Hand-over note after the visit to the survey and delivery operator

They want an electric unmanned helicopter with one main rotor, for carrying cameras, scanners and small freight to places a van can't reach. Their multirotors use too much power with heavy loads. They would take 20 a year.

**Load.** 12 kg, hung from their standard plate: four M5 screws on a 48 x 80 mm pattern. Loads hang up to 300 mm below that fixing face.

**Mass.** 11 kg ready to fly with batteries, and never above 23 kg at take-off, for their permit.

**Power.** They own chargers and hard-case lithium packs: 22.2 V, 5 Ah, 130 x 71 x 54 mm, 0.69 kg. They use them in pairs at 44.4 V. We quoted about 2.4 kW in hover at full mass, and they need 10 minutes of it.

**Site.** Landing spots allow a rotor of 2.5 m at most. Pilots set down hard on rough ground: 1.5 m/s at full mass must leave nothing bent. Air from -5 to +40 °C, dry.

**Transport.** It travels in a van with 1.7 m of load length. Two people put it together and take it apart by hand, without tools.

**Safety.** The crew must be able to make the motors dead from outside before anyone touches the rotor, and the pilot must be able to do so from a distance.

**Money.** Works cost about 14,000 euros without packs, and no more than 3,000 euros of dedicated tooling for the whole series.

**Our side.** We are a small precision metalworking shop. We can't lay up or cure carbon laminate, and one fitter builds each aircraft, so parts should locate themselves.

**Design reasoning**

**What 23 kg asks of the rotor**

At 23 kg the rotor lifts 226 N. The 2.5 m limit allows blades a little over 1.1 m long. I take bought 1,000 mm carbon blades, a balanced pair, which give 2,220 mm. Ideal hover power is 226^1.5 / √(2 × 1.225 × 3.87 m²) = 1.1 kW. With blade drag I allow 1.9 kW, which is 16.5 N m at 1,100 rpm. A 1.8 m rotor would need 23% more ideal power. A full 2.5 m would save 11%, but push the tail 140 mm further back, where mass and flexibility hurt most.

Gear, motor and controller losses and the tail bring the draw to about 2.4 kW. Ten minutes of that from 80% of the charge takes 500 Wh. A pair of packs holds 222 Wh, so there are three pairs: 666 Wh, or 13 minutes.

**Turning the mast: one gear stage**

A direct motor would have to give the rotor's torque at 1,100 rpm. The chosen outrunner gives 2.9 N m and weighs 0.64 kg; eight times the torque would mean roughly eight times the motor. So a 14-tooth steel pinion drives a 112-tooth acetal gear, module 1.5. After 3% loss the mast gets 22 N m continuously and 30 at peak, against 16.5 in hover.

At 22 N m the teeth carry 22 / 0.084 = 262 N over 18 mm of width, about 22 MPa at their roots; what warm acetal bears in the long run I must still take from its maker's curves. The motor and the lower mast bearing share one milled mount, bored in one set-up, so the 94.95 mm centre distance doesn't depend on assembly. A one-way clutch in the gear's hub lets the rotor run on if the motor stops. The hub has 0.15 mm of play in the gear, because acetal shrinks 0.13 mm more than aluminium over 60 mm between 20 and -5 °C.

The mast is a 15 x 10 mm alloy steel tube. If its clamps slipped, the M5 cross bolts would each see 30 N m / 15 mm = 2 kN per shear plane, 102 MPa.

**Holding and steering the blades**

Each blade pulls 0.35 kg × 0.6 m × (115 rad/s)² = 2.8 kN; with its grip I count 2.9 kN. A 51100 thrust bearing, 14 kN static, takes it in each 7075 grip. One M6 bolt holds the blade and is also its folding hinge: 2,900 / (2 × 28.3) = 51 MPa in double shear.

Three servos move a swashplate. I estimate up to 3 N m of pitching moment per blade, or 100 N at the 30 mm pitch arm. When the two blades pull opposite ways, the servo under one of them carries 126 N, which is 2.0 N m on its 16 mm horn. It gives 4 N m at peak and 1.5 continuously; the load alternates as the rotor turns, so its effective value is about 1.4. That is too close on an estimate: the blades' moment must be measured, and stronger servos fitted if it exceeds 3 N m. The pitch ball lies on the axis that the blades' spindle rocks about, so flapping doesn't change the pitch.

**A tail that comes off by hand**

A belt from the main gear would need aligning and tensioning each time the tail is fitted. A separate tail motor needs only a plug. Hover takes 16.5 / 1.4 m = 12 N of side thrust, and peak torque 21 N. I size for 25 N: about 0.55 N m at 7,500 rpm on a 381 mm propeller, against 0.6 rated.

The boom must not resonate with the rotor's 18 Hz. A 40 x 0.8 mm 7075 tube alone has 1.36 kN m² of bending stiffness. A 38.1 x 1.6 tube bonded inside, from 145 to 920 mm behind the mast, raises that to 3.55. One 40 x 2.4 tube over the full length would match it but weigh 0.89 kg, not 0.71, with the excess at the far end. A plain 45 x 1.5 tube comes close at 0.65 kg and needs no bonding; it stays open as a later simplification.

Two split clamps hold the boom. A plate across their tops keeps the frame's sides from racking between them.

**A frame that one fitter can close**

Two laser-cut 7075 side plates, 2 mm thick and 80 mm apart, carry everything. Main members locate on dowels in one plate and are screwed there, then the second plate closes the frame. Milled members give edges to tap, which folded sheet wouldn't.

The legs are 20 x 2 mm 7075 tubes. Standing at 23 kg, each front foot carries about 91 N, 267 mm out from the lower socket: 24.3 N m / 464 mm³ = 52 MPa. The gear sinks an estimated 3.6 mm. At 1.5 m/s, with the rotor still carrying the weight, that means 1.5 / √(9.81 × 0.0036) = 8 g and about 420 MPa, under 7075's yield of some 500, if both feet land together. One foot first on rough ground may load a leg more; if that sum comes out over yield, the tube needs a thicker wall.

**Making twenty without moulds**

The tooling limit rules out a moulded canopy, so it is nylon powder printed, 1.6 mm thick, as a nose and a hood. Combs, feet and saddle are printed too. Clamps and cross members are milled from plate, round parts turned, and flat ones laser-cut. Thin aluminium tube and sheet do what laminate would do in a lighter aircraft.

**Packs, current and the dead switch**

Two packs sit in line on each flank, strapped to folded carriers and changed with the canopy on, the rear one first. Two more lie far forward in the nose against the tail's weight. Each pair has a 60 A fuse.

All motor current passes a solid-state cut-off, which the pilot switches by its own radio channel, and an arming plug in the starboard flank. Pulling the plug parts both motor controllers from the packs.

Combs keep the harness clear of gear and links. The tail's cable runs inside boom and strut, through rubber sleeves in their walls.

**Order of assembly and service**

Bearings, dowels, servos and motor go on their members first, then the frame closes round them. The gear unit comes up from below and the mast drops through it. Swashplate and head are built on the bench and lowered on. Tail, electronics, legs, packs and canopy follow.

In the field the tail has three thumb screws and a plug, each leg one thumb screw, and the canopy four. The blades fold aft on their bolts.

**Check against the brief**

- **Payload 12 kg: missed.** The rails bear it at 9 g with 215 MPa, but the drive is sized for 23 kg in all, which leaves about 10 kg.
- **Ready mass 11 kg: missed.** I estimate 12.6 kg plus 0.35 kg of cables, partly the price of aluminium in place of laminate. The 1.95 kg too many must go, which also brings back the payload, but boom, legs and side plates weigh only 1.4 kg together, and bought carbon tube and sheet would save about 0.6 kg of that. If the rest can't be found elsewhere, will the buyer accept about 12.4 kg ready to fly and 10.6 kg of payload?
- **Take-off mass 23 kg:** met only with the payload held to 10 kg, and by 0.05 kg on an estimate; weighing the first aircraft must set the figure.
- **Load plate:** met, four M5 at 48 x 80 mm.
- **300 mm hanging load:** met in height, with 366 mm from rail to floor, less some 30 in a hard landing. More than 11 mm below the rails, the load must stay behind the leg plates, which begin 3 mm ahead of the front holes, and clear of the modem's aerial behind them to starboard. Whether their loads fit there is a question for the buyer; if not, the leg plates must move.
- **Customer's packs at 44.4 V:** met in size and voltage; the pack plugs must be ordered to match their sockets.
- **2.4 kW and 10 minutes:** to be tested; calculated 2.4 kW and 13 minutes.
- **Rotor within 2.5 m:** met, 2.22 m.
- **1.7 m load length:** met. The body with folded blades is about 1.5 m, and so is the tail with its propeller lengthwise.
- **No tools:** met for the aircraft; the load plate's four M5 screws still need a key, unless the buyer's plate has room for thumb screws, which I must ask.
- **Landing at 1.5 m/s:** to be worked out for one foot first, then tested by a drop.
- **-5 to +40 °C:** to be tested.
- **Motors dead from outside and from afar:** met, by plug and cut-off; the cut-off answers only while the radio link holds. If the link fails, the flight program lands the aircraft and stops both motors, so that nobody reaches under a turning rotor for the plug. This must be tried before the first aircraft is handed over.
- **Cost and tooling:** not costed; quotes must be set against the 14,000 and 3,000 euros before release. The printed canopy, cut and milled parts, and bought blades and motors serve them.

Weak spots remain. With 10 kg aboard, I estimate the boom's first mode at 23 to 26 Hz, and its next at 41 to 43 Hz. At 1,200 rpm the blades would beat at 40 Hz, only 1 to 3 Hz below that. The governor therefore holds 1,100 rpm, which puts the blades at 37 Hz and raises hover torque from 15 to 16.5 N m. The first aircraft needs a shake test with its load and without, since taking the load off raises the first mode towards those 37 Hz. The centre of mass lies about 33 mm behind the mast without payload; the cyclic trim this takes must be worked out before flight, and the tail lightened if it is too much. The nose packs can be changed only with the arming plug out and the nose shell off.

**Two kilos too heavy**

The weight holds up the series, but not trial flights with up to 10 kg. The model below has aluminium tubes and plates, not carbon ones. For those I must first work out the walls, how the tubes take clamps, key and notches, and where the boom's modes then lie. The other 1.35 kg must be found elsewhere or accepted by the buyer.

design.py (build123d, millimetres) builds the pieces and their assembly, and ends with product, the parts list, where each made piece names the folder of its shop programs. Part 1 of 4:

FILE: design.py
"""HE-220E: electric single-rotor unmanned helicopter. The mast is the z axis, the nose points to -y, port is +x."""
from collections import defaultdict
from functools import cache
from math import acos, atan2, cos, degrees, hypot, pi, radians, sin, sqrt, tan

from build123d import *


# ---- Screws and fits
PITCH = {3: 0.5, 4: 0.7, 5: 0.8, 6: 1.0}
CLEAR = {3: 3.4, 4: 4.5, 5: 5.5, 6: 6.6}
THREAD = {3: 7, 4: 9.5}  # depth of blind threads
SAW_CUT = 1  # the slits of the mast's clamps
LEAD, PRESS, BOND = 0.4, 0.012, 0.025  # lead-in chamfer; interference of pressed bearing seats; play of bonded ones
DOWEL_FIT, DOWEL_DEPTH = 0.02, 6  # a dowel is that much tight in its member and loose in the plates
DOWEL_SLOT, DOWEL_ROOM = 1, 0.3  # a piece has one close round hole for a member's dowels; the others lie in a slot of this travel, or in this much room
X, Y, Z = Vector(1, 0, 0), Vector(0, 1, 0), Vector(0, 0, 1)
SIDES = (1, -1)

GAP, PLATE, TRAY = 80, 2, 1.5
INNER, OUTER = GAP / 2, GAP / 2 + PLATE
DECK_Z, DECK_HALF, DECK_Y = 378, 85, (-56, 81)
GEAR_NOTCH, NOTCH_Z = 78, 401
PACK_TRAY_Z, PACK_BARS, NOSE_PACK_Y = 414, (-340, -265), (-341.5, -286.5)  # the nose packs lie as far forward as they can, against the tail's weight
SIDE_OUTLINE = [(-347, 404, 3), (-280, 394, 60), (-194, 383, 10), (-182, 372, 8), (-164, 372, 8), (-156, DECK_Z, 10), (-GEAR_NOTCH, DECK_Z, 1), (-GEAR_NOTCH, NOTCH_Z, 4),
                (-8, NOTCH_Z, 2), (-7, 413.5, 6), (7, 413.5, 6), (8, NOTCH_Z, 2), (GEAR_NOTCH, NOTCH_Z, 4), (GEAR_NOTCH, DECK_Z, 1), (102, DECK_Z, 1), (102, 389, 4), (95, 402, 8), (122, 428, 8),
                (164, 420, 8), (164, 380, 4), (200, 380, 4), (202, 412, 8), (234, 406, 6), (241, 440, 10), (174, 504, 10), (120, 524, 20), (120, 558, 2), (64, 558, 4), (46, 502, 20),
                (-48, 502, 12), (-130, 446, 30), (-257, 446, 3), (-257, PACK_TRAY_Z, 2), (-347, PACK_TRAY_Z, 2)]  # the lower edge leaves the boom's thumb screws free for the fingers
SIDE_WINDOWS = [[(-246, 404), (-222, 401), (-222, 436), (-246, 434)], [(-148, 392), (-132, 392), (-132, 434), (-148, 434)],
                [(-124, 426), (-54, 426), (-54, 484), (-124, 437)], [(-28, 432), (48, 432), (48, 473), (-28, 473)],
                [(68, 444), (94, 444), (94, 476), (68, 476)], [(76, 500), (102, 500), (102, 513), (76, 513)],
                [(168, 438), (216, 432), (182, 472), (168, 472)]]
BAR, BAR_HOLES = 8, 50  # cross bars under the trays
NOSE_TRAY_Z, NOSE_BARS = 446, (-250, -146)
REAR_TRAY_Z, REAR_BARS = 489, (90, 165)
TOP_TRAY_Z, TOP_BARS = 558, (78, 112)
PAYLOAD_BAR, PAYLOAD_BARS = 12, (-119, 94)
RAIL, RAIL_X, PAYLOAD_HOLES, PAYLOAD_Y = (10, 10), 24, 80, -10  # four M5 for the load, centred a little ahead of the mast and aft of the legs
PANEL_X, PANEL_Y, PANEL_Z, PANEL_HALF, PANEL_TOP, PANEL_STAY = 98, (-206, -118), 396, 12, 476, 432  # the switch panel in the nose's starboard flank
ARMING_Y, ARMING_SLOT, ARMING_H, ARMING_HOLES, ARMING_FLANGE = -177, (36, 17), 26, 46, 2  # QS10 panel socket
ROCKER_Y, ROCKER, ROCKER_BEZEL, ROCKER_TAGS = -136, (19, 12.7, 11), (21, 15, 2), 17
TAIL_SOCKET, TAIL_SOCKET_AT, TAIL_SOCKET_HOLES, TAIL_PLUG_L = (22, 16, 11), (175, 390), (-5, 10), 18

# ---- Main drive
MAST_D, MAST_BORE, MAST_PLAY = 15, 10, 0.02
MAST_BEARING, MAST_RACE = (15, 28, 7), 19  # 6902
BLOCK_T, BLOCK_D, BLOCK_W, BLOCK_PIN, BLOCK_Z = 10, 38, 20, 6.5, (416, 490)  # a dowel beside each bearing, in each plate, sets the two in line
TIE_X, TIE_HALF, MOUNT_STEP = 27, 33, (-64, -58)  # screws tie both bearings' seats to the front bulkhead, which closes a box round the mast
MODULE, GEAR_TEETH, PINION_TEETH, PINION_SHIFT, BACKLASH = 1.5, 112, 14, 0.3, 0.2
GEAR_Z, GEAR_W, GEAR_WEB, GEAR_RIM, GEAR_SPOKES = 380, 18, (5, 11), 152, 6  # 22 MPa at the teeth's roots at rated torque, 16.5 in hover
CLUTCH, CLUTCH_KEYWAYS, SLEEVE_KEY, HUB_KEY = (25, 52, 15), (2, 2), (8, 5, 14), (6, 4, 14)  # CSK25PP with DIN 6885 keys
CLUTCH_PRESS = 0.04  # the aluminium hub still grips the clutch's steel ring when it is hot
GEAR_HUB_D, GEAR_PLAY, GEAR_FLANGE_D, GEAR_FLANGE_T, GEAR_BOLTS = 60, 0.15, 78, 4.5, 69  # the play lets the acetal shrink in frost
SLEEVE_D, SLEEVE_SHOULDER, SLEEVE_NOSE, SLEEVE_FLAT, SLEEVE_BOLT_Z = 24, (30, 2), 3, 10, 407
CIRCLIP = (23.9, 1.3, 1.2, 3)  # DIN 471 for 25: its groove's diameter and width, its thickness and breadth
MAST_BOLT, MAST_BOLT_HOLE = 5, 5.02  # plain shanks in fitted holes: 100 MPa of shear at peak torque, if the clamps took none
COLLAR_D, COLLAR_T = 25, 9
MOTOR_Y = -MODULE * ((GEAR_TEETH + PINION_TEETH) / 2 + PINION_SHIFT)
MOTOR_D, MOTOR_H, MOTOR_SHAFT, MOTOR_BOLTS, MOTOR_PILOT = 56, 64, 10, 30, 14
MOUNT_Z, MOUNT_T, MOUNT_PINS, MOUNT_HOLES = 408, 8, (-22, 12), (-15, 5)  # dowels take the legs' moment from the cheeks
PINION_Z, PINION_W, PINION_HUB, PINION_SCREWS = 379.5, 19, (18, 28), (0, 90)

# ---- Swashplate and servos
SWASH_Z, SWASH_JOINT, SWASH_BEARING = 530, (15, 26, 12, 9, 22), (30, 42, 7)  # GE15C; 6806
OUTER_CLIP, INNER_CLIP, JOINT_CLIP = (43.2, 1.6, 1.5, -2.3), (29, 1.6, 1.5, 2), (26.8, 1.3, 1.2, -1.75)  # snap rings SB42, SW30 and SB26, sized as the circlip
FIXED_Z, TURNING_LOW = (-5, 6.5), -7.2
FIXED_R, TURNING_R, TURNING_UP, SERVO_ANGLES = 38, 36, 13, (-30, -150, 90)
BALL_D, BALL_STAND, BALL_TOP, ROD_END_L, ROD_END_D, ROD_END_W, LINK_ROD = 7, 5, 3, 18, 11, 3.2, 45
SERVO_CASE, SERVO_HOLES, SERVO_OFFSET, SERVO_LUG = (40, 20, 26.5, 10), (48, 10), 10, 2.5  # standard servo
SERVO_Z, HORN, HORN_FACE, HORN_T = 468, 16, 16, 4
SPLINE, SPLINE_PLAY = (25, 5.9, 5.3), 0.04  # the 25T servo spline: teeth, and diameters over tips and roots
BULKHEAD_Y, BULKHEAD_T, BULKHEAD_H, BULKHEAD_HOLES, BULKHEAD_PIN, LEAD_NOTCH = (-38, 57), 6, 64, 44, 27.5, 4.5
GUIDE_T, GUIDE_HOLES, GUIDE_TRAVEL, GUIDE_KEYHOLE, GUIDE_PIN_D, GUIDE_PIN_L, SPOOL = 4, (472, 484), 18, -28, 4, 31, (8, 11, 1)
DRIVER_Z, DRIVER_R, DRIVER_FLAT, DRIVER_ARM, DRIVER_LINK, DRIVER_LUG, DRIVER_ARM_T, PIVOT_D = 570, 17.5, 10, 22, 30, 6, 5, 5

# ---- Head and blades
ROTOR_D, HUB_Z, CONE = 2220, 612, 1
HUB_L, HUB_W, HUB_BOSS, HUB_PEAK, HUB_BELLY, HUB_NECK, HUB_SHOULDER, HUB_BOLT = 30, 28, 26, 20, 18, (20, 30), 19, 13
HUB_EAR, HUB_PINCH, HUB_SLIT = 15, (11, 24), 14  # the neck is slit, and two screws pinch it on the mast
MAST_TOP = HUB_Z - 7
SPINDLE_D, DAMPER, TEETER_BORE = 10, (10, 18, 12), 12
GRIP_BEARING, RACE_D, SHOULDER_D = (10, 19, 5), 12.8, 16.5  # 6800; a shoulder of that bore meets its outer ring only
THRUST, THRUST_RACE, THRUST_BORE, THRUST_ROOM = (10, 24, 9), 2.7, 24.02, 24.8
GRIP_D, GLAND_START, GRIP_START, FORK_START, BOLT_R, GRIP_END, FORK_FLAT = 30, 31.5, 35.5, 76, 110, 121, 12  # along the spindle from the mast
GLAND_THREAD, GLAND_RELIEF, GLAND_END, GLAND_FLATS, GLAND_LOCK = (26, 1, 8.5), 2, 50, 27, 48  # diameter, pitch and length
SHIM_D, SHIM_T, SPINDLE_WASHER, GRIP_BORE = 20, (1.5, 2.5), 2, 13.5
INNER_SEAT = GLAND_START + 0.5
STACK_END = GLAND_END + THRUST[2] + SHIM_T[1] + GRIP_BEARING[2]
RIB, RIB_END, ARM_FLAT, ARM_SCREWS, ARM_T, ARM_FOOT = (21.5, 14), 74, 20, (55, 70), 10, 5  # the pitch arm lies in a groove along the grip's rib
PITCH_BALL = 30  # on the axis that the spindle rocks about, so that flapping leaves the pitch alone
CHORD, NOSE_AHEAD, BLADE_T, BLADE_EDGE, ROOT_T, ROOT_PLAY, ROOT_HOLE = 68, 24, 7, 1, 14, 0.08, 6.1
BLADE_L, BLADE_BOLT, BLADE_WASHER = ROTOR_D / 2 - BOLT_R, (35, 2 * FORK_FLAT), (6.4, 12, 1.6)  # the bolt's length, and its plain shank through both cheeks

# ---- Legs: both lie in one raked plane
TUBE_D, TUBE_WALL, STRUT_WALL, TUBE_PLAY = 20, 2, 0.7, 0.1
LEG_PLATE = 4  # plates and tubes bear about 50 MPa standing at 23 kg, and stay elastic to 9 g
FEET_Y, FEET_X, RAKE, SPLAY = -240, 350, 25, 35
LEG_TILT = degrees(acos(cos(radians(RAKE)) * cos(radians(SPLAY))))
LEG_CLOCK = degrees(atan2(sin(radians(SPLAY)) * cos(radians(RAKE)), sin(radians(RAKE))))  # round the leg, from its thumb screw to its upper side
LEG_KEY, KEY_RELIEF = (4, 2), 2.2  # the upper socket's tooth
TUBE_START, LEG_END, SOCKETS = 26, 446, (403, 436)  # along the leg from the floor
SOCKET_W, SOCKET_DEPTH, SOCKET_T, SOCKET_HOLES = 27, 32, 10, 19
LEG_PLATE_TOP, LEG_PLATE_ARCH, LEG_PLATE_EAR, CHEEK_T, CHEEK_HOLES = 392, 359, (121, 399), 8, (368, 384)
FRONT_SOLE, TAIL_SOLE, FOOT_SOLE, FOOT_H, FOOT_COLLAR, FOOT_PLUG = (40, -16, 30), (32, 2, 34), 4, 35, (26, 9), 18  # width, toe, heel

# ---- Boom, strut and tail drive
BOOM_D, BOOM_WALL, BOOM_Z, BOOM_SLOPE, BOOM_START, BOOM_END = 40, 0.8, 469.5, 14.5, 104, 1226  # along the boom from the mast
DOUBLER_D, DOUBLER_WALL, DOUBLER_START, DOUBLER_END = 38.1, 1.6, 145, 920  # it keeps the boom's first modes above the rotor's speed
BOOM_CLAMPS, BOOM_KEY, KEY_D, CLAMP_HOLES, CLAMP_SCREW, LOCK_BOSS = (155, 232), 108, 6, (9, 20), 28.5, (10, 31)
CLAMP_TOP, CLAMP_PLATE_W, CLAMP_PLATE_HOLES, CLAMP_PLATE_PIN = 25, 60, 50, 18  # a plate on top joins the two clamps
BOOM_COLLARS, RING_D, RING_T, BOOM_COLLAR_T, SLIT, COLLAR_HOLES, COLLAR_EAR = (1132, 1212), 48, 10, 8, 2.5, 30, (14, 33)
STRUT_Y, STRUT_LEAN, STRUT_END, TAIL_AXIS = 1063, 43.5, 465, 489  # along the strut from the floor
STRUT_CLAMPS, MOTOR_CLAMPS = (158, 242), (434, 460)
TAIL_CABLE, SLEEVE_HOLE, SLEEVE_L, BOOM_LEAD, STRUT_LEADS, MOTOR_LEAD = 5, 7, 16, (258, 314), (273, 392, 420), (21, 11.5)  # where the cables pass the tubes' walls
CLAMP_D, CLAMP_T, CLAMP_FOOT, CLAMP_FOOT_HOLES, CLAMP_EAR, CLAMP_SLIT = 27, 7, 24, 10, (12, 22), 2
BRACKET_T, BRACKET_WEB = 8, 13  # the web over its rear window carries the tail's thrust and shaking into the boom
TAIL_PLATE, PLATE_SLOT, TAIL_MOTOR, TAIL_BASE, TAIL_BOLTS = 3, (15, 10), (35, 44), 8, 25
PROP_D, PROP_HUB, PROP_HOLES, PROP_ANGLE = 381, (20, 7), 12, 1.5
PROP_ROWS = [(6, 13, 2, 4.5), (30, 13, 16, 3.6), (55, 21, 23, 3), (80, 31, 19, 2.8), (115, 26, 14, 2.3), (155, 16, 11, 1.6), (PROP_D / 2, 3, 9, 0.8)]  # radius, chord, pitch, thickness
TAIL_ESC, TAIL_ESC_AT, SADDLE_TOP = (26, 9, 56), 1170, 22
SMALL_PLUG, TAIL_ESC_PLUGS, MOTOR_SOCKET = (10, 6, 7, 4), 5.5, (20.5, 14, 472)  # a plug's length, width and height, and its nose's depth

# ---- Packs and electronics
PACK, PACK_EDGE, PACK_X, PACK_Y, PACK_Z = (54, 130, 71), 1.6, 60, (6, 138), 404
STRAP_W, STRAP_T, STRAP_PITCH = 20, 1.5, 72
PACK_PAD, PACK_PAD_X, NOSE_STRAP_X = (20, 50, 3), 41, 22
CARRIER_X, CARRIER_Z = PACK_X - PACK_PAD[2], PACK_Z - STRAP_T
CARRIER_FLOOR, CARRIER_END, CARRIER_BEND, STRAP_SLOT = 46, (50, 6, 70), 1.5, (STRAP_W + 2, 4)
STUD_D, STUD_L, UPPER_STUDS, LOWER_STUDS = 8, CARRIER_X - TRAY - OUTER, (72, 484), (120, 414)  # from the carrier's middle, and height
NOSE_PACK_Z = PACK_TRAY_Z + TRAY + PACK_PAD[2]
BACKUP, BACKUP_Y = (72, 20, 35), -382.5
PACK_PLUG, PACK_POLES, BACKUP_PLUG, PHASE_PLUG, PHASE_Y, PHASE_PITCH = (22, 14, 12, 6), 11, (12, 7, 10, 6), (30, 13, 20, 10), -169, 8
GPS, GPS_Y = (46, 40, 16), 98
MAIN_CABLE, PAIR = 6.5, 7.4  # 8 AWG, and the pitch of two that run together
COMB_Y, COMB_T = (-33, 52), 5
COMB_CLIPS = [(6, 430, MAIN_CABLE, PAIR, 4.4), (6, 459, 4, 0, 3.2), (6.3, 506, 8.4, 0, 1.8)]  # stand-off, z, cable, pitch of a pair and throat
BOARD_T, STANDOFF, STANDOFF_D, GEL_MOUNT = 1.6, 8, 4.2, (8, 12, 5)  # the mount's diameter, height and depth of thread
POWER_BOARD, POWER_HOLES, POWER_Y, TERMINAL_H = (96, 96), (66, 88), -198, 8
PACK_LEAD_HOLE, PACK_LEAD_PITCH = 3.5, 8  # the packs' leads are soldered through the power board
FLIGHT_BOARD, FLIGHT_HOLES, FLIGHT_Y = (64, 60), (56, 52), 128
WEIGHT, WEIGHT_WINDOW, BOARD_SPACER = (72, 68, 4), (54, 50), (3.2, 6, 4)
POWER_PLUGS = {"port packs": (20, 43), "nose packs": (0, 43), "starboard packs": (-20, 43), "to arming": (-32, -7), "from arming": (-32, -23), "main plus": (17, -39),
               "main minus": (-17, -39), "tail": (40, -9), "servo supply": (33, 22), "computer supply": (-33, 22), "gauge": (34, -29), "backup gauge": (43, -29)}
FLIGHT_PLUGS = {"starboard servo": (-13.5, -23.5), "rear servo": (0, -23.5), "port servo": (13.5, -23.5), "servo supply": (19, -13.5), "computer supply": (-27, -13), "main": (27, -4),
                "gauge": (27, 5), "modem": (27, 15), "tail": (19, 25), "receiver": (-27, 3), "satellite": (-11, -13.5)}
MAIN_ESC, MAIN_ESC_Y, RADIO, RADIO_AT = (46, 92, 28), -198, (40, 26, 11), (92, 528)
SERVO_REGULATOR, COMPUTER_REGULATOR, REGULATOR_AT = (55, 40, 18), (38, 24, 12), (-177, 414)
CUT_OFF, CUT_OFF_AT = (65, 30, 25), (-150.5, 460)
AERIAL_STUD, AERIAL_PITCH, AERIAL_HOLE, AERIAL_FOOT, AERIAL_D = (6, 9), 0.75, 6.2, 14, (9, 5)
WHIP_L, WHIP_AT, WHIP_SPLAY, WHIP_BEND = 240, (-111, 389), 38, 78  # the modem's aerial hangs behind the starboard leg
UPRIGHT_L, UPRIGHT_Y, SIDEWAYS_L, SIDEWAYS_AT = 94, -135, 50, (-173, 381)  # the receiver's two stand square to each other inside the nose

# ---- Canopy; printed as nose and hood
CANOPY_ROWS = [  # y, crown, shoulder x and z, half width and its height, keel
    (-434, 446, 35, 435, 36, 429, 418),
    (-426, 459, 58, 444, 60, 432, 416),
    (-406, 477, 74, 456, 77, 434, 413),
    (-365, 503, 93, 479, 98, 434, 401),
    (-305, 530, 107, 502, 115, 433, 379),
    (-220, 558, 117, 521, 127, 431, 348),
    (-140, 574, 122, 532, 133, 431, 329),
    (-60, 579, 122, 539, 133, 437, 326),
    (20, 574, 115, 538, 125, 440, 334),
    (110, 557, 94, 526, 105, 440, 345),
    (200, 519, 65, 496, 76, 429, 357),
    (260, 477, 42, 460, 54, 417, 363),
    (305, 437, 19, 426, 31, 397, 368)]
CANOPY_WALL, CANOPY_SEAM, CANOPY_LAP, CANOPY_PLAY = 1.6, -62, 7, 0.5
SEAM_FACE = CANOPY_SEAM + CANOPY_LAP - 0.5
RIM_W, RIM_T = 9, 2 * CANOPY_WALL + CANOPY_PLAY  # free edges are thickened inward
CANOPY_CUT = [(-150, 300), (-128, 340, 40), (-88, 374, 60), (-56, 408, 60), (-22, 489, 24), (204, 498, 24), (224, 430, 16), (320, 412), (320, 300)]
HEAD_OPENING = (50, 124)
SEAM_PINS, SEAM_PIN, SEAM_BOSS = ((70, 563), (124, 470)), (3, 20), 13  # x and z of the dowels that keep nose and hood in line
POSTS, POST_D, PAD_D, PAD_T, GROMMET = ((-214, 413, 119), (120, 508, 90)), 8, 18, 6, (15, 6, 1.5)  # y, z, outer end
PANEL_OPENING = (-199, -123, 13)  # from y to y, and half its height
SCOOP = [(122, -244, 434), (107, -110, 434), (131, -140, 513)]  # corners of its floor


# ======== Helpers
def at(point, way, x=None):
    """A place whose z axis points that way."""
    return Location(Plane(Vector(point), x_dir=x, z_dir=way))


def spot(place, x=0.0, y=0.0, z=0.0):
    return (place * Pos(x, y, z)).position


def way_of(place, way=Z):
    return spot(place, *way) - place.position


def polar(r, angle, z=0.0):
    return Vector(r * cos(radians(angle)), r * sin(radians(angle)), z)


def outline(corners, radius=0):
    """A face through corners (x, y) or (x, y, radius)."""
    with BuildSketch() as sketch:
        turn = sum(a[0] * b[1] - a[1] * b[0] for a, b in zip(corners, corners[1:] + corners[:1]))
        Polygon(*[c[:2] for c in (corners if turn > 0 else corners[::-1])], align=None)
        for c in corners:
            if r := c[2] if len(c) > 2 else radius:
                fillet(sketch.vertices().sort_by_distance((c[0], c[1], 0))[0], r)
    return sketch.sketch


def mirrored(half):
    """The corners of a whole outline from those on the +x side."""
    return half + [(-c[0], *c[1:]) for c in half[::-1] if c[0]]


def turned(corners):
    """The half section (r, z) of a round piece."""
    return Plane.XZ * outline(corners)


def ring(bore, d, z0, z1, edge=LEAD):
    """The half section of a ring with its edges broken."""
    a, b = bore / 2, d / 2
    return turned([(a + edge, z0), (b - edge, z0), (b, z0 + edge), (b, z1 - edge), (b - edge, z1), (a + edge, z1), (a, z1 - edge), (a, z0 + edge)] if edge else [(a, z0), (b, z0), (b, z1), (a, z1)])


def drilled(point, way, d, depth):
    add(Solid.make_cylinder(d / 2, depth, Plane(Vector(point), z_dir=way)), mode=Mode.SUBTRACT)


def lead_in(point, way, d):
    add(Solid.make_cone(d / 2 + LEAD, d / 2, LEAD, Plane(Vector(point), z_dir=way)), mode=Mode.SUBTRACT)


def tapped(point, way, size, depth=None):
    """A blind thread, with the tap drill two pitches deeper."""
    depth, r = depth or THREAD[size], (size - PITCH[size]) / 2
    floor = depth + 2 * PITCH[size]
    hole = revolve(turned([(0, 0), (size / 2, 0), (size / 2, depth), (r, depth), (r, floor), (0, floor + r / tan(radians(59)))]), Axis.Z, mode=Mode.PRIVATE)
    add(at(point, way) * hole, mode=Mode.SUBTRACT)


def dowel_seat(point, way, d):
    """A reamed blind hole, with its drill a little deeper."""
    r, drill, floor = (d - DOWEL_FIT) / 2, d / 2 - 0.1, DOWEL_DEPTH + 1
    hole = revolve(turned([(0, 0), (r, 0), (r, DOWEL_DEPTH), (drill, DOWEL_DEPTH), (drill, floor), (0, floor + drill / tan(radians(59)))]), Axis.Z, mode=Mode.PRIVATE)
    add(at(point, way) * hole, mode=Mode.SUBTRACT)


def keyed(size, tight=0.0):
    """The section of a plug's nose: its bevelled end lets it in one way round only."""
    a, b = size[0] / 2 - 1.5 + tight, size[1] / 2 - 1.5 + tight
    return outline([(-a, -b), (a - b / 2, -b), (a, -b / 2), (a, b / 2), (a - b / 2, b), (-a, b)])


def plug_socket(place, size):
    add(place * extrude(keyed(size), amount=-size[3], mode=Mode.PRIVATE), mode=Mode.SUBTRACT)


def teeth(count, shift=0):
    """An involute gear's outline, with a tooth on +x."""
    pitch_r, angle = MODULE * count / 2, radians(20)
    base, root, tip = pitch_r * cos(angle), pitch_r - (1.25 - shift) * MODULE, pitch_r + (1 + shift) * MODULE
    involute = lambda r: tan(a := acos(min(base / r, 1))) - a
    half = lambda r: degrees(((pi / 2 + 2 * shift * tan(angle)) * MODULE - BACKLASH) / (2 * pitch_r) + involute(pitch_r) - involute(r))
    low, edges = max(base, root), []
    for k in range(count):
        mid, step = 360 * k / count, 360 / count
        for s in (-1, 1):
            edges.append(Edge.make_three_point_arc(*[polar(r, mid + s * half(r)) for r in (low, (low + tip) / 2, tip)]))
            if root < base:
                edges.append(Edge.make_line(polar(root, mid + s * half(low)), polar(low, mid + s * half(low))))
        edges.append(Edge.make_three_point_arc(*[polar(tip, mid + s * half(tip)) for s in (-1, 0, 1)]))
        edges.append(Edge.make_three_point_arc(polar(root, mid + half(low)), polar(root, mid + step / 2), polar(root, mid + step - half(low))))
    face = Face(Wire(edges))
    return face if face.normal_at().Z > 0 else -face


# ======== Places that several pieces share
BOOM = Pos(0, 0, BOOM_Z) * Rot(-90 - BOOM_SLOPE, 0, 0) * Rot(0, 0, 180)  # z aft along the boom, y up, x to starboard
STRUT = Pos(0, STRUT_Y, 0) * Rot(-STRUT_LEAN, 0, 0)  # z up the strut, y aft
LEG_PLANE = Pos(0, FEET_Y, 0) * Rot(90 - RAKE, 0, 0)  # y up the plane, z forward
SERVO_MID = SERVO_Z - SERVO_OFFSET


def on_leg(along, across=0.0):
    """A point of the port leg in the legs' plane."""
    a = radians(SPLAY)
    return FEET_X - along * sin(a) + across * cos(a), along * cos(a) + across * sin(a)


def side_view(point):
    return point.Y, point.Z


def from_deck(corners):
    return [(c[0], c[1] - DECK_Z, *c[2:]) for c in corners]


BLOCK_SCREWS = [(0, z + BLOCK_T / 2) for z in BLOCK_Z]
BLOCK_DOWELS = [(BLOCK_PIN, z) for _, z in BLOCK_SCREWS]
BULKHEAD_MID = (BULKHEAD_Y[0] - BULKHEAD_T / 2, BULKHEAD_Y[1] + BULKHEAD_T / 2)
BULKHEAD_SCREWS = [[(y, SERVO_MID + s * BULKHEAD_HOLES / 2) for s in SIDES] for y in BULKHEAD_MID]
BULKHEAD_DOWELS = [(y, SERVO_MID + BULKHEAD_PIN) for y in BULKHEAD_MID]
CROSS_BARS = [(y, z - BAR / 2) for ys, z in ((PACK_BARS, PACK_TRAY_Z), (NOSE_BARS, NOSE_TRAY_Z), (REAR_BARS, REAR_TRAY_Z), (TOP_BARS, TOP_TRAY_Z)) for y in ys]
CLAMP_SCREWS = [[side_view(spot(BOOM, 0, y, s)) for y in CLAMP_HOLES] for s in BOOM_CLAMPS]
CLAMP_DOWELS = [side_view(spot(BOOM, 0, sum(CLAMP_HOLES) / 2, s)) for s in BOOM_CLAMPS]
KEY_SCREW = side_view(spot(BOOM, z=BOOM_KEY))
MOUNT_SCREW = (MOTOR_Y + sum(MOUNT_HOLES) / 2, MOUNT_Z + MOUNT_T / 2)
MOUNT_DOWELS = [(MOTOR_Y + y, MOUNT_SCREW[1]) for y in MOUNT_PINS]
FRAME_SCREWS = [*sum(BULKHEAD_SCREWS + CLAMP_SCREWS, []), *CROSS_BARS, KEY_SCREW, MOUNT_SCREW]
FRAME_DOWELS = [*BLOCK_DOWELS, *BULKHEAD_DOWELS, *CLAMP_DOWELS]
CHEEK_SCREWS = [(PAYLOAD_BARS[0], DECK_Z + PAYLOAD_BAR / 2)] + [(MOTOR_Y + y, MOUNT_SCREW[1]) for y in MOUNT_HOLES]
REAR_BAR_SCREW = (PAYLOAD_BARS[1], DECK_Z + PAYLOAD_BAR / 2)
CARRIER_MID = sum(PACK_Y) / 2
STUDS = [(CARRIER_MID + s * y, z) for y, z in (UPPER_STUDS, LOWER_STUDS) for s in SIDES]
STRAPS = [y + s * STRAP_PITCH / 2 for y in PACK_Y for s in SIDES]
POST_SCREWS = [p[:2] for p in POSTS]
PANEL_POSTS = [(ARMING_Y + s * ARMING_HOLES / 2, PANEL_Z) for s in SIDES]
PANEL_POSTS.append((PANEL_POSTS[0][0], PANEL_STAY))
ARMING_MOUTH = PANEL_X + PLATE + ARMING_FLANGE
TIES = [(s * TIE_X, BULKHEAD_MID[0]) for s in SIDES]
SOCKET_SCREWS = [(TAIL_SOCKET_AT[0] + TAIL_SOCKET_HOLES[0], TAIL_SOCKET_AT[1] + s * TAIL_SOCKET_HOLES[1] / 2) for s in SIDES]
CHEEK_X = OUTER + CHEEK_T / 2
TAIL_SCREWS = [spot(BOOM, 0, k * COLLAR_HOLES / 2, s) for s in BOOM_COLLARS for k in SIDES] + [spot(STRUT, 0, k * CLAMP_FOOT_HOLES / 2, t) for t in STRUT_CLAMPS for k in SIDES]
TAIL_ORIGIN = spot(BOOM, z=BOOM_COLLARS[1])
TAIL_HUB, TAIL_ESC_MID, TAIL_ESC_BACK = spot(STRUT, CLAMP_FOOT, 0, TAIL_AXIS), SADDLE_TOP + TAIL_ESC[1] / 2, TAIL_ESC_AT + TAIL_ESC[2] / 2
TAIL_MOTOR_AXES = at(TAIL_HUB, -X, way_of(STRUT).cross(X))
TAIL_ESC_AXES = BOOM * Pos(0, SADDLE_TOP, TAIL_ESC_AT) * Rot(-90, 0, 0)
TAIL_ESC_SOCKETS = [at((s * TAIL_ESC_PLUGS, -TAIL_ESC[2] / 2, TAIL_ESC[1] / 2), -Y, s * X) for s in SIDES]
TAIL_MOTOR_SOCKET = at((MOTOR_SOCKET[1], TAIL_AXIS - MOTOR_SOCKET[2], CLAMP_FOOT - MOTOR_SOCKET[0]), Y, X)
PHASE_SOCKET, BACKUP_SOCKET = Pos(0, PHASE_Y - MAIN_ESC_Y, MAIN_ESC[2]), at((BACKUP[0] / 2, 0, BACKUP[2] / 2), X, Z)
PACK_SOCKET = at((0, 0, PACK[2]), Z, Y)
TAIL_PLUG_X = OUTER + TAIL_SOCKET[2] / 2 + 1
# Each passage of a cable through a tube's wall runs from a point outside to one on the tube's axis
INTO_BOOM = (spot(BOOM, -TAIL_PLUG_X, 0, BOOM_LEAD[0]), spot(BOOM, z=BOOM_LEAD[1]))
INTO_STRUT = (spot(BOOM, -TAIL_ESC_PLUGS, TAIL_ESC_MID, TAIL_ESC_BACK + SMALL_PLUG[2]), spot(STRUT, z=STRUT_LEADS[0]))
TO_MOTOR = (spot(STRUT, *MOTOR_LEAD, STRUT_LEADS[2]), spot(STRUT, z=STRUT_LEADS[1]))


def corners_of(size):
    return [(i * size[0] / 2, k * size[1] / 2) for i in SIDES for k in SIDES]


MOUNT_SLOT, MOUNT_SLOT_W = from_deck(MOUNT_DOWELS)[0], 4 + DOWEL_FIT


def mount_slot():
    """It holds the mount's front dowel in height, and leaves it free fore and aft"""
    with BuildSketch() as sketch:
        with Locations(MOUNT_SLOT):
            SlotCenterToCenter(DOWEL_SLOT, MOUNT_SLOT_W)
    return sketch.sketch


# ======== Frame
def make_side_plate():
    with BuildPart() as part:
        with BuildSketch():
            add(outline(from_deck(SIDE_OUTLINE)))
            for window in SIDE_WINDOWS:
                add(outline(from_deck(window), 5), mode=Mode.SUBTRACT)
            for d, points in ((CLEAR[3], FRAME_SCREWS + STUDS + SOCKET_SCREWS), (CLEAR[4], [*BLOCK_SCREWS, *CHEEK_SCREWS, REAR_BAR_SCREW, *POST_SCREWS, *PANEL_POSTS]),
                              (3 + DOWEL_FIT, FRAME_DOWELS), (4 + DOWEL_ROOM, MOUNT_DOWELS[1:]), (AERIAL_HOLE, [SIDEWAYS_AT])):
                with Locations(*from_deck(points)):
                    Circle(d / 2, mode=Mode.SUBTRACT)
            add(mount_slot(), mode=Mode.SUBTRACT)
        extrude(amount=PLATE)
    return part.part


def make_bottom_plate():
    front, back = PAYLOAD_BARS[0] - 8, PAYLOAD_BARS[1] + 8
    with BuildPart() as part:
        with BuildSketch():
            add(outline(mirrored([(OUTER - 1, front, 4), (OUTER - 1, DECK_Y[0], 2), (DECK_HALF, DECK_Y[0], 10), (DECK_HALF, DECK_Y[1], 3), (OUTER, DECK_Y[1], 4), (32, back, 6)])))
            for window in ([(32, -44), (72, -44), (72, 6), (32, 6)], [(32, 18), (72, 18), (60, 69), (32, 69)]):
                for s in SIDES:
                    add(outline([(s * x, y) for x, y in window], 6), mode=Mode.SUBTRACT)
            with GridLocations(0, 62, 1, 3):
                RectangleRounded(36, 50, 6, mode=Mode.SUBTRACT)  # it stays closed over the rails, and keeps too long a screw off the gear
            with Locations(*[(s * RAIL_X, y) for y in PAYLOAD_BARS for s in SIDES]):
                Circle(CLEAR[4] / 2, mode=Mode.SUBTRACT)
        extrude(amount=PLATE)
    return part.part


def tray(bars, width, posts=(), hole=CLEAR[3], window=None, strap=None, aerial=None):
    """A flat tray on two cross bars, with its origin midway between them. strap: the width and y of what is strapped to it; aerial: the y of its lug."""
    span, mid = bars[1] - bars[0], sum(bars) / 2
    with BuildPart() as part:
        with BuildSketch():
            RectangleRounded(width, span + 14, 3)
            with GridLocations(BAR_HOLES, span, 2, 2):
                Circle(CLEAR[3] / 2, mode=Mode.SUBTRACT)
            for x, y in posts:
                with Locations((x, y - mid)):
                    Circle(hole / 2, mode=Mode.SUBTRACT)
            if window:
                RectangleRounded(*window, 6, mode=Mode.SUBTRACT)
            if strap:
                with Locations((0, strap[1] - mid)), GridLocations(strap[0] + 3, 0, 2, 1):
                    SlotCenterToCenter(STRAP_W, 3, rotation=90, mode=Mode.SUBTRACT)
            if aerial:
                with Locations((0, aerial - mid)):
                    RectangleRounded(16, 14, 3)
                    Circle(AERIAL_HOLE / 2, mode=Mode.SUBTRACT)
        extrude(amount=TRAY)
    return part.part


POWER_POSTS = [(x, POWER_Y + y) for x, y in corners_of(POWER_HOLES)]
FLIGHT_POSTS = [(x, FLIGHT_Y + y) for x, y in corners_of(FLIGHT_HOLES)]


def make_nose_tray():
    return tray(NOSE_BARS, 2 * OUTER, POWER_POSTS, STANDOFF_D, strap=(MAIN_ESC[0], MAIN_ESC_Y), aerial=UPRIGHT_Y)  # for self-clinching M3 standoffs


def make_rear_tray():
    return tray(REAR_BARS, GAP - 1, FLIGHT_POSTS, window=(38, 52))


def make_top_tray():
    return tray(TOP_BARS, 2 * OUTER, window=(24, 14))


def make_pack_tray():
    mid, half, front = sum(PACK_BARS) / 2, PACK_PAD_X + PACK_PAD[0] / 2 + 1, NOSE_PACK_Y[0] - PACK[0] / 2
    plan = [(PACK_PAD[1] / 2 + 2, BACKUP_Y - BACKUP[1] / 2), (half, front - 5), (half, NOSE_PACK_Y[1] + PACK_PAD[1] / 2 + 1)]
    with BuildPart() as part:
        with BuildSketch():
            add(outline(mirrored([(x, y - mid) for x, y in plan]), 3))
            with GridLocations(BAR_HOLES, PACK_BARS[1] - PACK_BARS[0], 2, 2):
                Circle(CLEAR[3] / 2, mode=Mode.SUBTRACT)
            RectangleRounded(56, 38, 6, mode=Mode.SUBTRACT)
            with Locations((0, front - STRAP_SLOT[1] / 2 - mid)):
                SlotCenterToCenter(2 * NOSE_STRAP_X + STRAP_W, STRAP_SLOT[1], mode=Mode.SUBTRACT)
        extrude(amount=TRAY)
    return part.part


def make_board_weight():  # with it the flight board floats at 27 Hz, between the rotor's first two orders and under half the tail rotor's speed
    with BuildPart() as part:
        with BuildSketch():
            RectangleRounded(*WEIGHT[:2], 6)
            RectangleRounded(*WEIGHT_WINDOW, 12, mode=Mode.SUBTRACT)
            with GridLocations(*FLIGHT_HOLES, 2, 2):
                Circle(CLEAR[3] / 2, mode=Mode.SUBTRACT)
        extrude(amount=WEIGHT[2])
    return part.part


def make_switch_panel():  # it carries the arming socket and the switch, and cools the cut-off
    (front, back), low, high, edge = PANEL_Y, PANEL_Z - PANEL_HALF, PANEL_Z + PANEL_HALF, CUT_OFF_AT[0] - CUT_OFF[0] / 2
    with BuildPart() as part:
        with BuildSketch():
            add(outline(from_deck([(front, low), (back, low), (back, PANEL_TOP), (edge, PANEL_TOP), (edge, PANEL_STAY), (front, high)]), 4))
            add(outline(from_deck([(-146, 412), (-125, 412), (-125, 440), (-146, 440)]), 5), mode=Mode.SUBTRACT)
            for y, (length, width, *_) in ((ARMING_Y, ARMING_SLOT), (ROCKER_Y, ROCKER)):
                with Locations((y, PANEL_Z - DECK_Z)):
                    Rectangle(length + 0.2, width + 0.2, mode=Mode.SUBTRACT)
            with Locations(*from_deck(PANEL_POSTS)):
                Circle(CLEAR[3] / 2, mode=Mode.SUBTRACT)
        extrude(amount=PLATE)
    return part.part


def make_cable_comb():  # x stands off the side plate, y runs up from the lowest clip
    low = COMB_CLIPS[0][1]
    with BuildPart() as part:
        with BuildSketch():
            add(outline([(0, -4), (2, -4), (2, COMB_CLIPS[-1][1] - low), (0, COMB_CLIPS[-1][1] - low)]))
            for x, z, d, pair, throat in COMB_CLIPS:
                with Locations((x, z - low)):
                    RectangleRounded(d + 3.4, d + 3.4 + pair, d / 2 + 1.6)
                    Rectangle(x, 5, align=(Align.MAX, Align.CENTER))
                    RectangleRounded(d + 0.4, d + 0.4 + pair, d / 2 + 0.1, mode=Mode.SUBTRACT)
                    Rectangle(2 * d, throat, align=(Align.MIN, Align.CENTER), mode=Mode.SUBTRACT)
        extrude(amount=COMB_T / 2, both=True)
    return part.part


def make_cross_bar():
    with BuildPart() as part:
        Box(GAP, BAR, BAR)
        for s in SIDES:
            drilled((s * BAR_HOLES / 2, 0, BAR / 2), -Z, 3, BAR)
            tapped((s * INNER, 0, 0), -s * X, 3)
    return part.part


def make_payload_bar():
    with BuildPart() as part:
        Box(GAP, PAYLOAD_BAR, PAYLOAD_BAR)
        for s in SIDES:
            drilled((s * RAIL_X, 0, PAYLOAD_BAR / 2), -Z, 4, PAYLOAD_BAR)
            tapped((s * INNER, 0, 0), -s * X, 4)
    return part.part


def make_payload_rail():  # its origin lies abreast of the mast
    with BuildPart() as part:
        with BuildSketch():
            with Locations((sum(PAYLOAD_BARS) / 2, 0)):
                RectangleRounded(PAYLOAD_BARS[1] - PAYLOAD_BARS[0] + PAYLOAD_BAR, RAIL[0], 2)
            with Locations(*[(y, 0) for y in PAYLOAD_BARS]):
                Circle(CLEAR[4] / 2, mode=Mode.SUBTRACT)
            with Locations((PAYLOAD_Y, 0)), GridLocations(PAYLOAD_HOLES, 0, 2, 1):
                Circle(2.5, mode=Mode.SUBTRACT)  # M5
        extrude(amount=RAIL[1])
    return part.part


def mast_seat(z, way):
    """The seat of a mast bearing that goes in that way from the face at z, with the screws and dowels beside it and the ties' holes."""
    (_, outside, width), middle = MAST_BEARING, z + way.Z * BLOCK_T / 2
    drilled((0, 0, z), way, outside - PRESS, width)
    lead_in((0, 0, z), way, outside - PRESS)
    drilled((0, 0, z), way, outside - 4, BLOCK_T)
    for x, y in TIES:
        drilled((x, y, z), way, CLEAR[3], BLOCK_T)
    for s in SIDES:
        tapped((s * INNER, 0, middle), -s * X, 4, 7.5)
        dowel_seat((s * INNER, BLOCK_PIN, middle), -s * X, 3)


def mast_bar(ahead):
    """The plan of the bar round a mast bearing, with these corners ahead of it."""
    with BuildSketch() as plan:
        add(outline(mirrored([*ahead, (INNER, -BLOCK_W / 2), (INNER, BLOCK_W / 2)])))
        Circle(BLOCK_D / 2)
        fillet(plan.vertices().filter_by(lambda v: abs(v.X) < INNER - 1 and v.Y > 1), 8)
    return plan.sketch


def make_bearing_block():  # its tongue passes between the servos' links to the front bulkhead
    y, neck = BULKHEAD_MID[0], BLOCK_D / 2 + 0.5
    with BuildPart() as part:
        with BuildSketch():
            add(mast_bar([(TIE_X + 4, y - 4, 3), (TIE_X + 4, y + 3, 3), (neck, -26, 5.5), (neck, -BLOCK_W / 2, 5.5)]))
            with Locations((0, -29)):
                RectangleRounded(24, 18, 6, mode=Mode.SUBTRACT)
        extrude(amount=BLOCK_T)
        mast_seat(BLOCK_T, -Z)
    return part.part


def make_motor_mount():  # one stepped deck for the motor and the lower mast bearing, so that the teeth's force stays out of the side plates
    front, back, middle, top = MOTOR_Y + MOUNT_PINS[0] - 4.5, MOTOR_Y + MOUNT_PINS[1] + 4.5, MOUNT_SCREW[0], MOUNT_T + BLOCK_T
    with BuildPart() as part:
        with BuildSketch():
            add(mast_bar([(INNER, front), (INNER, back), (TIE_HALF, back, 5.5), (TIE_HALF, -BLOCK_W / 2, 5.5)]))
            with Locations((0, MOTOR_Y)):
                Circle(MOTOR_PILOT / 2, mode=Mode.SUBTRACT)
                with PolarLocations(MOTOR_BOLTS / 2, 4, 45):
                    Circle(CLEAR[4] / 2, mode=Mode.SUBTRACT)
            with Locations(*[(s * 22, middle) for s in SIDES]):
                RectangleRounded(12, 28, 4, mode=Mode.SUBTRACT)
            with Locations((0, -37.5)):
                RectangleRounded(44, 35, 6, mode=Mode.SUBTRACT)
        extrude(amount=top)
        with BuildSketch(Plane.YZ):
            add(outline([(front, MOUNT_T), (MOUNT_STEP[0], MOUNT_T), (MOUNT_STEP[0], top), (front, top)]))
            add(outline([(MOUNT_STEP[1], 0), (BLOCK_D, 0), (BLOCK_D, MOUNT_T), (MOUNT_STEP[1], MOUNT_T)]))
        extrude(amount=INNER, both=True, mode=Mode.SUBTRACT)
        lead_in((0, MOTOR_Y, MOUNT_T), -Z, MOTOR_PILOT)
        mast_seat(MOUNT_T, Z)
        for s in SIDES:
            tapped((s * INNER, middle, MOUNT_T / 2), -s * X, 3)
            for y in MOUNT_HOLES:
                tapped((s * INNER, MOTOR_Y + y, MOUNT_T / 2), -s * X, 4, 7.5)
            for y in MOUNT_PINS:
                dowel_seat((s * INNER, MOTOR_Y + y, MOUNT_T / 2), -s * X, 4)
    return part.part

def make_servo_bulkhead():  # takes standard 40 x 20 servos
    with BuildPart() as part:
        with BuildSketch():
            add(outline(mirrored([(INNER, -BULKHEAD_H / 2), (INNER, -16), (31, -16, 4), (31, 16, 4), (INNER, 16), (INNER, BULKHEAD_H / 2)])))
            with GridLocations(2 * HORN, 0, 2, 1):
                RectangleRounded(SERVO_CASE[1] + 0.5, SERVO_CASE[0] + 0.5, 2.2, mode=Mode.SUBTRACT)
                with Locations((0, SERVO_CASE[0] / 2)):
                    SlotOverall(2 * LEAD_NOTCH, LEAD_NOTCH, rotation=90, mode=Mode.SUBTRACT)  # the servo's lead passes here
                with GridLocations(SERVO_HOLES[1], SERVO_HOLES[0], 2, 2):
                    Circle(1.5, mode=Mode.SUBTRACT)
            with Locations(*[(0, z - SERVO_MID) for z in GUIDE_HOLES]):
                Circle(1.5, mode=Mode.SUBTRACT)
        extrude(amount=BULKHEAD_T)
        for x, y in corners_of((GAP, BULKHEAD_HOLES)):
            tapped((x, y, BULKHEAD_T / 2), (-x, 0, 0), 3)
        for x, y in corners_of((2 * TIE_X, BULKHEAD_H)):
            tapped((x, y, BULKHEAD_T / 2), (0, -y, 0), 3)
        for s in SIDES:
            dowel_seat((s * INNER, BULKHEAD_PIN, BULKHEAD_T / 2), -s * X, 3)
    return part.part


def make_swash_guide():
    low, top = GUIDE_HOLES[0] - 5 - SWASH_Z, GUIDE_TRAVEL + 8
    with BuildPart() as part:
        with BuildSketch():
            add(outline(mirrored([(5, low, 3), (5, -48, 10), (10, -38, 10), (10, top, 7)])))
            with Locations((0, (GUIDE_TRAVEL + GUIDE_KEYHOLE) / 2)):
                SlotCenterToCenter(GUIDE_TRAVEL - GUIDE_KEYHOLE, SPOOL[0] + 0.1, rotation=90, mode=Mode.SUBTRACT)
            with Locations((0, GUIDE_KEYHOLE)):
                Circle(SPOOL[1] / 2 + 0.25, mode=Mode.SUBTRACT)
            with Locations(*[(0, z - SWASH_Z) for z in GUIDE_HOLES]):
                Circle(CLEAR[3] / 2, mode=Mode.SUBTRACT)
        extrude(amount=GUIDE_T)
    return part.part


def make_guide_spool():  # the guide pin slides and rocks in its waist
    waist, flange, land = SPOOL[0] / 2, SPOOL[1] / 2, GUIDE_T / 2 + 0.1
    end, throat = land + SPOOL[2], GUIDE_PIN_D / 2 + 0.1
    with BuildPart() as part:
        half = [(throat + end * tan(radians(16)), end), (flange, end), (flange, land), (waist, land)]
        revolve(turned([(throat, 0), *half, *[(r, -z) for r, z in half[::-1]]]), Axis.Z)
    return part.part


def post(length):
    """A round post with an M4 thread in its foot, and an M3 in its far end."""
    r = POST_D / 2
    with BuildPart() as part:
        revolve(turned([(0, 0), (r - LEAD, 0), (r, LEAD), (r, length - LEAD), (r - LEAD, length), (0, length)]), Axis.Z)
        tapped((0, 0, 0), Z, 4, 7.5)
        tapped((0, 0, length), -Z, 3, 5.5)
    return part.part


def make_nose_post():
    return post(POSTS[0][2] - OUTER)


def make_hood_post():
    return post(POSTS[1][2] - OUTER)


def make_panel_post():
    return post(PANEL_X - OUTER)


def make_pack_stud():  # tapped M3 right through
    return washer(3, STUD_D, STUD_L)


CARRIER_L, CARRIER_H = PACK_Y[1] - PACK_Y[0] + PACK[1] + 1, UPPER_STUDS[1] - CARRIER_Z + 7


def carrier_back():
    """The carrier's upright face, from its floor up."""
    ear, top = UPPER_STUDS[0], CARRIER_END[2]
    with BuildSketch() as sketch:
        add(outline(mirrored([(CARRIER_L / 2 - CARRIER_BEND, CARRIER_BEND), (CARRIER_L / 2 - CARRIER_BEND, top), (ear + 14, top, 4), (ear + 7, CARRIER_H, 5), (ear - 7, CARRIER_H, 5), (ear - 14, top, 4)])))
        with Locations(*[(y - CARRIER_MID, z - CARRIER_Z) for y, z in STUDS]):
            Circle(CLEAR[3] / 2, mode=Mode.SUBTRACT)
        with Locations((0, top / 2 + 1)):
            RectangleRounded(34, 48, 6, mode=Mode.SUBTRACT)
            with GridLocations(PACK_Y[1] - PACK_Y[0], 0, 2, 1):
                RectangleRounded(46, 48, 6, mode=Mode.SUBTRACT)
    return sketch.sketch


def make_pack_carrier():  # it stays on the frame; the straps pass through slots in its fold
    bend = CARRIER_BEND
    with BuildPart() as part:
        extrude(carrier_back(), amount=-TRAY)
        floor = outline([(-TRAY, bend), (-TRAY, -TRAY, bend + TRAY - 0.001), (CARRIER_FLOOR, -TRAY), (CARRIER_FLOOR, 0), (0, 0, bend - 0.001), (0, bend)])
        extrude(Plane.ZY * floor, amount=CARRIER_L / 2 - bend, both=True)
        for s in SIDES:
            x, (reach, low, high) = s * CARRIER_L / 2, CARRIER_END
            end = outline([(x - s * bend, -TRAY), (x + s * TRAY, -TRAY, bend + TRAY - 0.001), (x + s * TRAY, reach), (x, reach), (x, 0, bend - 0.001), (x - s * bend, 0)])
            extrude(Plane.XZ.offset(-high) * end, amount=high - low, dir=-Y)
        with Locations(*[(y - CARRIER_MID, 0) for y in STRAPS]):
            Box(STRAP_SLOT[0], 2 * STRAP_SLOT[1], 2 * STRAP_SLOT[1], mode=Mode.SUBTRACT)
    return part.part


# ======== Main drive
def make_main_gear():
    with BuildPart() as part:
        extrude(teeth(GEAR_TEETH), amount=GEAR_W)
        drilled((0, 0, 0), Z, GEAR_RIM, GEAR_WEB[0])
        drilled((0, 0, GEAR_W), -Z, GEAR_RIM, GEAR_W - GEAR_WEB[1])
        with BuildSketch() as spokes:
            Circle(GEAR_RIM / 2 - 4)
            Circle(GEAR_FLANGE_D / 2 + 3, mode=Mode.SUBTRACT)
            with PolarLocations(GEAR_RIM / 4, GEAR_SPOKES):
                Rectangle(GEAR_RIM / 2, 14, mode=Mode.SUBTRACT)
            fillet(spokes.vertices(), 7)
            Circle(GEAR_HUB_D / 2)
            with PolarLocations(GEAR_BOLTS / 2, GEAR_SPOKES):
                Circle(CLEAR[3] / 2)
        extrude(amount=GEAR_W, mode=Mode.SUBTRACT)
    return part.part


HUB_KEYWAY = CLUTCH[1] / 2 - CLUTCH_KEYWAYS[1] + HUB_KEY[1] + 0.1


def make_gear_hub():
    seat, r, flange, top = (CLUTCH[1] - CLUTCH_PRESS) / 2, (GEAR_HUB_D - GEAR_PLAY) / 2, GEAR_WEB[1], CLUTCH[2] + 2
    with BuildPart() as part:
        revolve(turned([(seat + LEAD, 0), (r - LEAD, 0), (r, LEAD), (r, flange), (GEAR_FLANGE_D / 2, flange), (GEAR_FLANGE_D / 2, flange + GEAR_FLANGE_T),
                        (r, flange + GEAR_FLANGE_T), (r, top), (seat - 2, top), (seat - 2, CLUTCH[2]), (seat, CLUTCH[2]), (seat, LEAD)]), Axis.Z)
        for k in range(GEAR_SPOKES):
            drilled(polar(GEAR_BOLTS / 2, 360 * k / GEAR_SPOKES, flange), Z, 3, GEAR_FLANGE_T)
        Box(HUB_KEYWAY, HUB_KEY[0], top, align=(Align.MIN, Align.CENTER, Align.MIN), mode=Mode.SUBTRACT)
    return part.part


KEY_FLOOR = CLUTCH[0] / 2 + CLUTCH_KEYWAYS[0] - 0.1 - SLEEVE_KEY[1]
SLEEVE_NECK, SLEEVE_TOP, SLEEVE_BOLT = CLUTCH[2] + SLEEVE_SHOULDER[1], BLOCK_Z[0] - GEAR_Z, SLEEVE_BOLT_Z - GEAR_Z


def sleeve_section(seat_d=CLUTCH[0] + PRESS):
    """The clutch sits between a shoulder and a circlip"""
    bore, seat, groove, shoulder, r, race, low, top = MAST_D / 2, seat_d / 2, CIRCLIP[0] / 2, SLEEVE_SHOULDER[0] / 2, SLEEVE_D / 2, MAST_RACE / 2, -SLEEVE_NOSE, SLEEVE_TOP
    return turned([(bore, low), (seat - LEAD, low), (seat, low + LEAD), (seat, -CIRCLIP[1]), (groove, -CIRCLIP[1]), (groove, 0), (seat, 0), (seat, CLUTCH[2]), (shoulder, CLUTCH[2]),
                   (shoulder, SLEEVE_NECK), (r, SLEEVE_NECK), (r, top - 2), (race, top - 2), (race, top), (bore + LEAD, top), (bore, top - LEAD)])


def make_clutch_sleeve():  # its neck is slit, so that the cross bolt also clamps it on the mast
    with BuildPart() as part:
        revolve(sleeve_section(), Axis.Z)
        with Locations(*[(s * SLEEVE_D / 2, 0, SLEEVE_BOLT - 6) for s in SIDES]):
            Box(SLEEVE_D - 2 * SLEEVE_FLAT, SLEEVE_D, SLEEVE_TOP, align=(Align.CENTER, Align.CENTER, Align.MIN), mode=Mode.SUBTRACT)
        with Locations((0, 0, SLEEVE_NECK + 0.5)):
            Box(SAW_CUT, SLEEVE_D + 2, SLEEVE_TOP, align=(Align.CENTER, Align.CENTER, Align.MIN), mode=Mode.SUBTRACT)
        with BuildSketch(Plane.YZ.offset(KEY_FLOOR)):
            with Locations((0, CLUTCH[2] / 2)):
                SlotOverall(SLEEVE_KEY[2], SLEEVE_KEY[0], rotation=90)
        extrude(amount=SLEEVE_D, mode=Mode.SUBTRACT)
        drilled((-SLEEVE_D, 0, SLEEVE_BOLT), X, MAST_BOLT_HOLE, 2 * SLEEVE_D)
    return part.part


def make_mast():
    with BuildPart() as part:
        revolve(ring(MAST_BORE, MAST_D - MAST_PLAY, 0, MAST_TOP - GEAR_Z), Axis.Z)
        for z, d in ((SLEEVE_BOLT_Z, MAST_BOLT_HOLE), (DRIVER_Z, 3.1), (HUB_Z - HUB_BOLT, MAST_BOLT_HOLE)):
            drilled((-MAST_D, 0, z - GEAR_Z), X, d, 2 * MAST_D)
    return part.part


def make_mast_collar():
    bore = MAST_D / 2
    with BuildPart() as part:
        revolve(turned([(bore + LEAD, 0), (MAST_RACE / 2, 0), (MAST_RACE / 2, 1), (COLLAR_D / 2, 1), (COLLAR_D / 2, COLLAR_T - LEAD), (COLLAR_D / 2 - LEAD, COLLAR_T),
                        (bore, COLLAR_T), (bore, LEAD)]), Axis.Z)
        for angle in (-60, -120):
            drilled((0, 0, (COLLAR_T + 1) / 2), polar(1, angle), 4, COLLAR_D)
    return part.part


PINION_SCREW = (PINION_W + PINION_HUB[1]) / 2


def make_pinion():
    with BuildPart() as part:
        extrude(teeth(PINION_TEETH, PINION_SHIFT), amount=PINION_W)
        Cylinder(PINION_HUB[0] / 2, PINION_HUB[1], align=(Align.CENTER, Align.CENTER, Align.MIN))
        drilled((0, 0, 0), Z, MOTOR_SHAFT, PINION_HUB[1])
        lead_in((0, 0, PINION_HUB[1]), -Z, MOTOR_SHAFT)
        for angle in PINION_SCREWS:
            drilled((0, 0, PINION_SCREW), polar(1, angle), 4, PINION_HUB[0])
    return part.part


# ======== Swashplate
def make_fixed_ring():  # the bearing lies between a shoulder and a snap ring
    seat, width, ear, (low, top) = SWASH_BEARING[1] + BOND, SWASH_BEARING[2], FIXED_R - BALL_STAND, FIXED_Z
    with BuildPart() as part:
        with BuildSketch(Plane.XY.offset(low)) as plan:
            Circle(SWASH_BEARING[1] / 2 + 3)
            with PolarLocations(ear / 2, 3, SERVO_ANGLES[0]):
                Rectangle(ear, 9)
            fillet(plan.vertices().filter_by(lambda v: hypot(v.X, v.Y) < ear - 1 and abs(v.Y) > 1), 5.5)
        extrude(amount=top - low)
        drilled((0, 0, -width / 2), Z, seat, top - low)
        drilled((0, 0, width / 2), Z, *OUTER_CLIP[:2])
        lead_in((0, 0, top), -Z, seat)
        drilled((0, 0, low), Z, SWASH_BEARING[1] - 2.5, top - low)
        for angle in SERVO_ANGLES:
            tapped(polar(ear, angle), polar(-1, angle), 3)
    return part.part


TURNING_HUB, TURNING_BORE, TURNING_ARM = 33, 24, 8


def make_turning_ring():  # the bearing and the joint's race each lie between a shoulder and a snap ring
    seat, race, reach = (SWASH_BEARING[0] - BOND) / 2, SWASH_JOINT[3] / 2, TURNING_R - BALL_STAND
    bore, shoulder, top = (SWASH_JOINT[1] + BOND) / 2, SWASH_BEARING[2] / 2, TURNING_UP + TURNING_ARM / 2
    with BuildPart() as part:
        revolve(turned([(bore + LEAD, TURNING_LOW), (seat - LEAD, TURNING_LOW), (seat, TURNING_LOW + LEAD), (seat, shoulder), (TURNING_HUB / 2, shoulder), (TURNING_HUB / 2, top),
                        (TURNING_BORE / 2, top), (TURNING_BORE / 2, race), (bore, race), (bore, TURNING_LOW + LEAD)]), Axis.Z)
        revolve(ring(INNER_CLIP[0], TURNING_HUB, -shoulder - INNER_CLIP[1], -shoulder, 0), Axis.Z, mode=Mode.SUBTRACT)
        drilled((0, 0, -race), -Z, *JOINT_CLIP[:2])
        with BuildSketch(Plane.XY.offset(top - TURNING_ARM)) as arms:
            Circle(TURNING_HUB / 2)
            with PolarLocations(0, 2, 0, 180):
                Rectangle(2 * reach, TURNING_ARM)
            fillet(arms.vertices().filter_by(lambda v: hypot(v.X, v.Y) < reach - 1), 5.5)
            Circle(TURNING_BORE / 2, mode=Mode.SUBTRACT)
        extrude(amount=TURNING_ARM)
        for angle in (0, 90, 180):  # the fourth arm balances the driver's
            tapped(polar(reach, angle, TURNING_UP), polar(-1, angle), 3)
    return part.part


GUIDE_THREAD, GUIDE_RELIEF = 14, (2.3, 1.5)


def make_guide_pin():  # it also holds the rear rod end
    r, neck = GUIDE_PIN_D / 2, GUIDE_RELIEF[0] / 2
    with BuildPart() as part:
        revolve(turned([(0, -GUIDE_THREAD), (1.1, -GUIDE_THREAD), (1.5, 0.4 - GUIDE_THREAD), (1.5, -GUIDE_RELIEF[1]), (neck, -GUIDE_RELIEF[1]), (neck, 0), (r, 0),
                        (r, GUIDE_PIN_L - LEAD), (r - LEAD, GUIDE_PIN_L), (0, GUIDE_PIN_L)]), Axis.Z)
        drilled((-r, 0, 10), X, 1.5, GUIDE_PIN_D)  # for a tommy bar
    return part.part


def make_driver_hub():  # a bolt through the mast sets its height and its angle to the head
    with BuildPart() as part:
        with BuildSketch() as plan:
            Circle(12)
            Rectangle(24, 2 * DRIVER_FLAT, mode=Mode.INTERSECT)
            Rectangle(2 * DRIVER_R + 9, DRIVER_LUG)
            fillet(plan.vertices().filter_by(lambda v: 10 < abs(v.X) < 12), 1.6)
            Circle(MAST_D / 2, mode=Mode.SUBTRACT)
        extrude(amount=4.5, both=True)
        lead_in((0, 0, 4.5), -Z, MAST_D)
        drilled((DRIVER_R, -DRIVER_LUG / 2, 0), Y, 3, DRIVER_LUG)  # the other lug is its counterweight
        drilled((0, -DRIVER_FLAT, 0), Y, 3.1, 2 * DRIVER_FLAT)
    return part.part


def make_driver_arm():
    with BuildPart() as part:
        with BuildSketch():
            with Locations((DRIVER_ARM / 2, 0)):
                SlotCenterToCenter(DRIVER_ARM, 8)
            with Locations((0, 0), (DRIVER_ARM, 0)):
                Circle(PIVOT_D / 2, mode=Mode.SUBTRACT)
        extrude(amount=DRIVER_ARM_T)
    return part.part


KNUCKLE_L = DRIVER_LINK - ROD_END_L


def make_driver_knuckle():
    with BuildPart() as part:
        with BuildSketch():
            add(outline([(-4, -4, 3.9), (KNUCKLE_L, -4), (KNUCKLE_L, 4), (-4, 4, 3.9)]))
            Circle(1.5, mode=Mode.SUBTRACT)
        extrude(amount=DRIVER_LUG / 2, both=True)
        tapped((KNUCKLE_L, 0, 0), -X, 3)
    return part.part


BUSH_L, BUSH_FLANGE = DRIVER_ARM_T + 0.2, 0.8


def make_pivot_bush():
    r = PIVOT_D / 2 - 0.02
    with BuildPart() as part:
        revolve(turned([(1.55, 0), (r - 0.2, 0), (r, 0.2), (r, BUSH_L), (3.5, BUSH_L), (3.5, BUSH_L + BUSH_FLANGE), (1.55, BUSH_L + BUSH_FLANGE)]), Axis.Z)
    return part.part
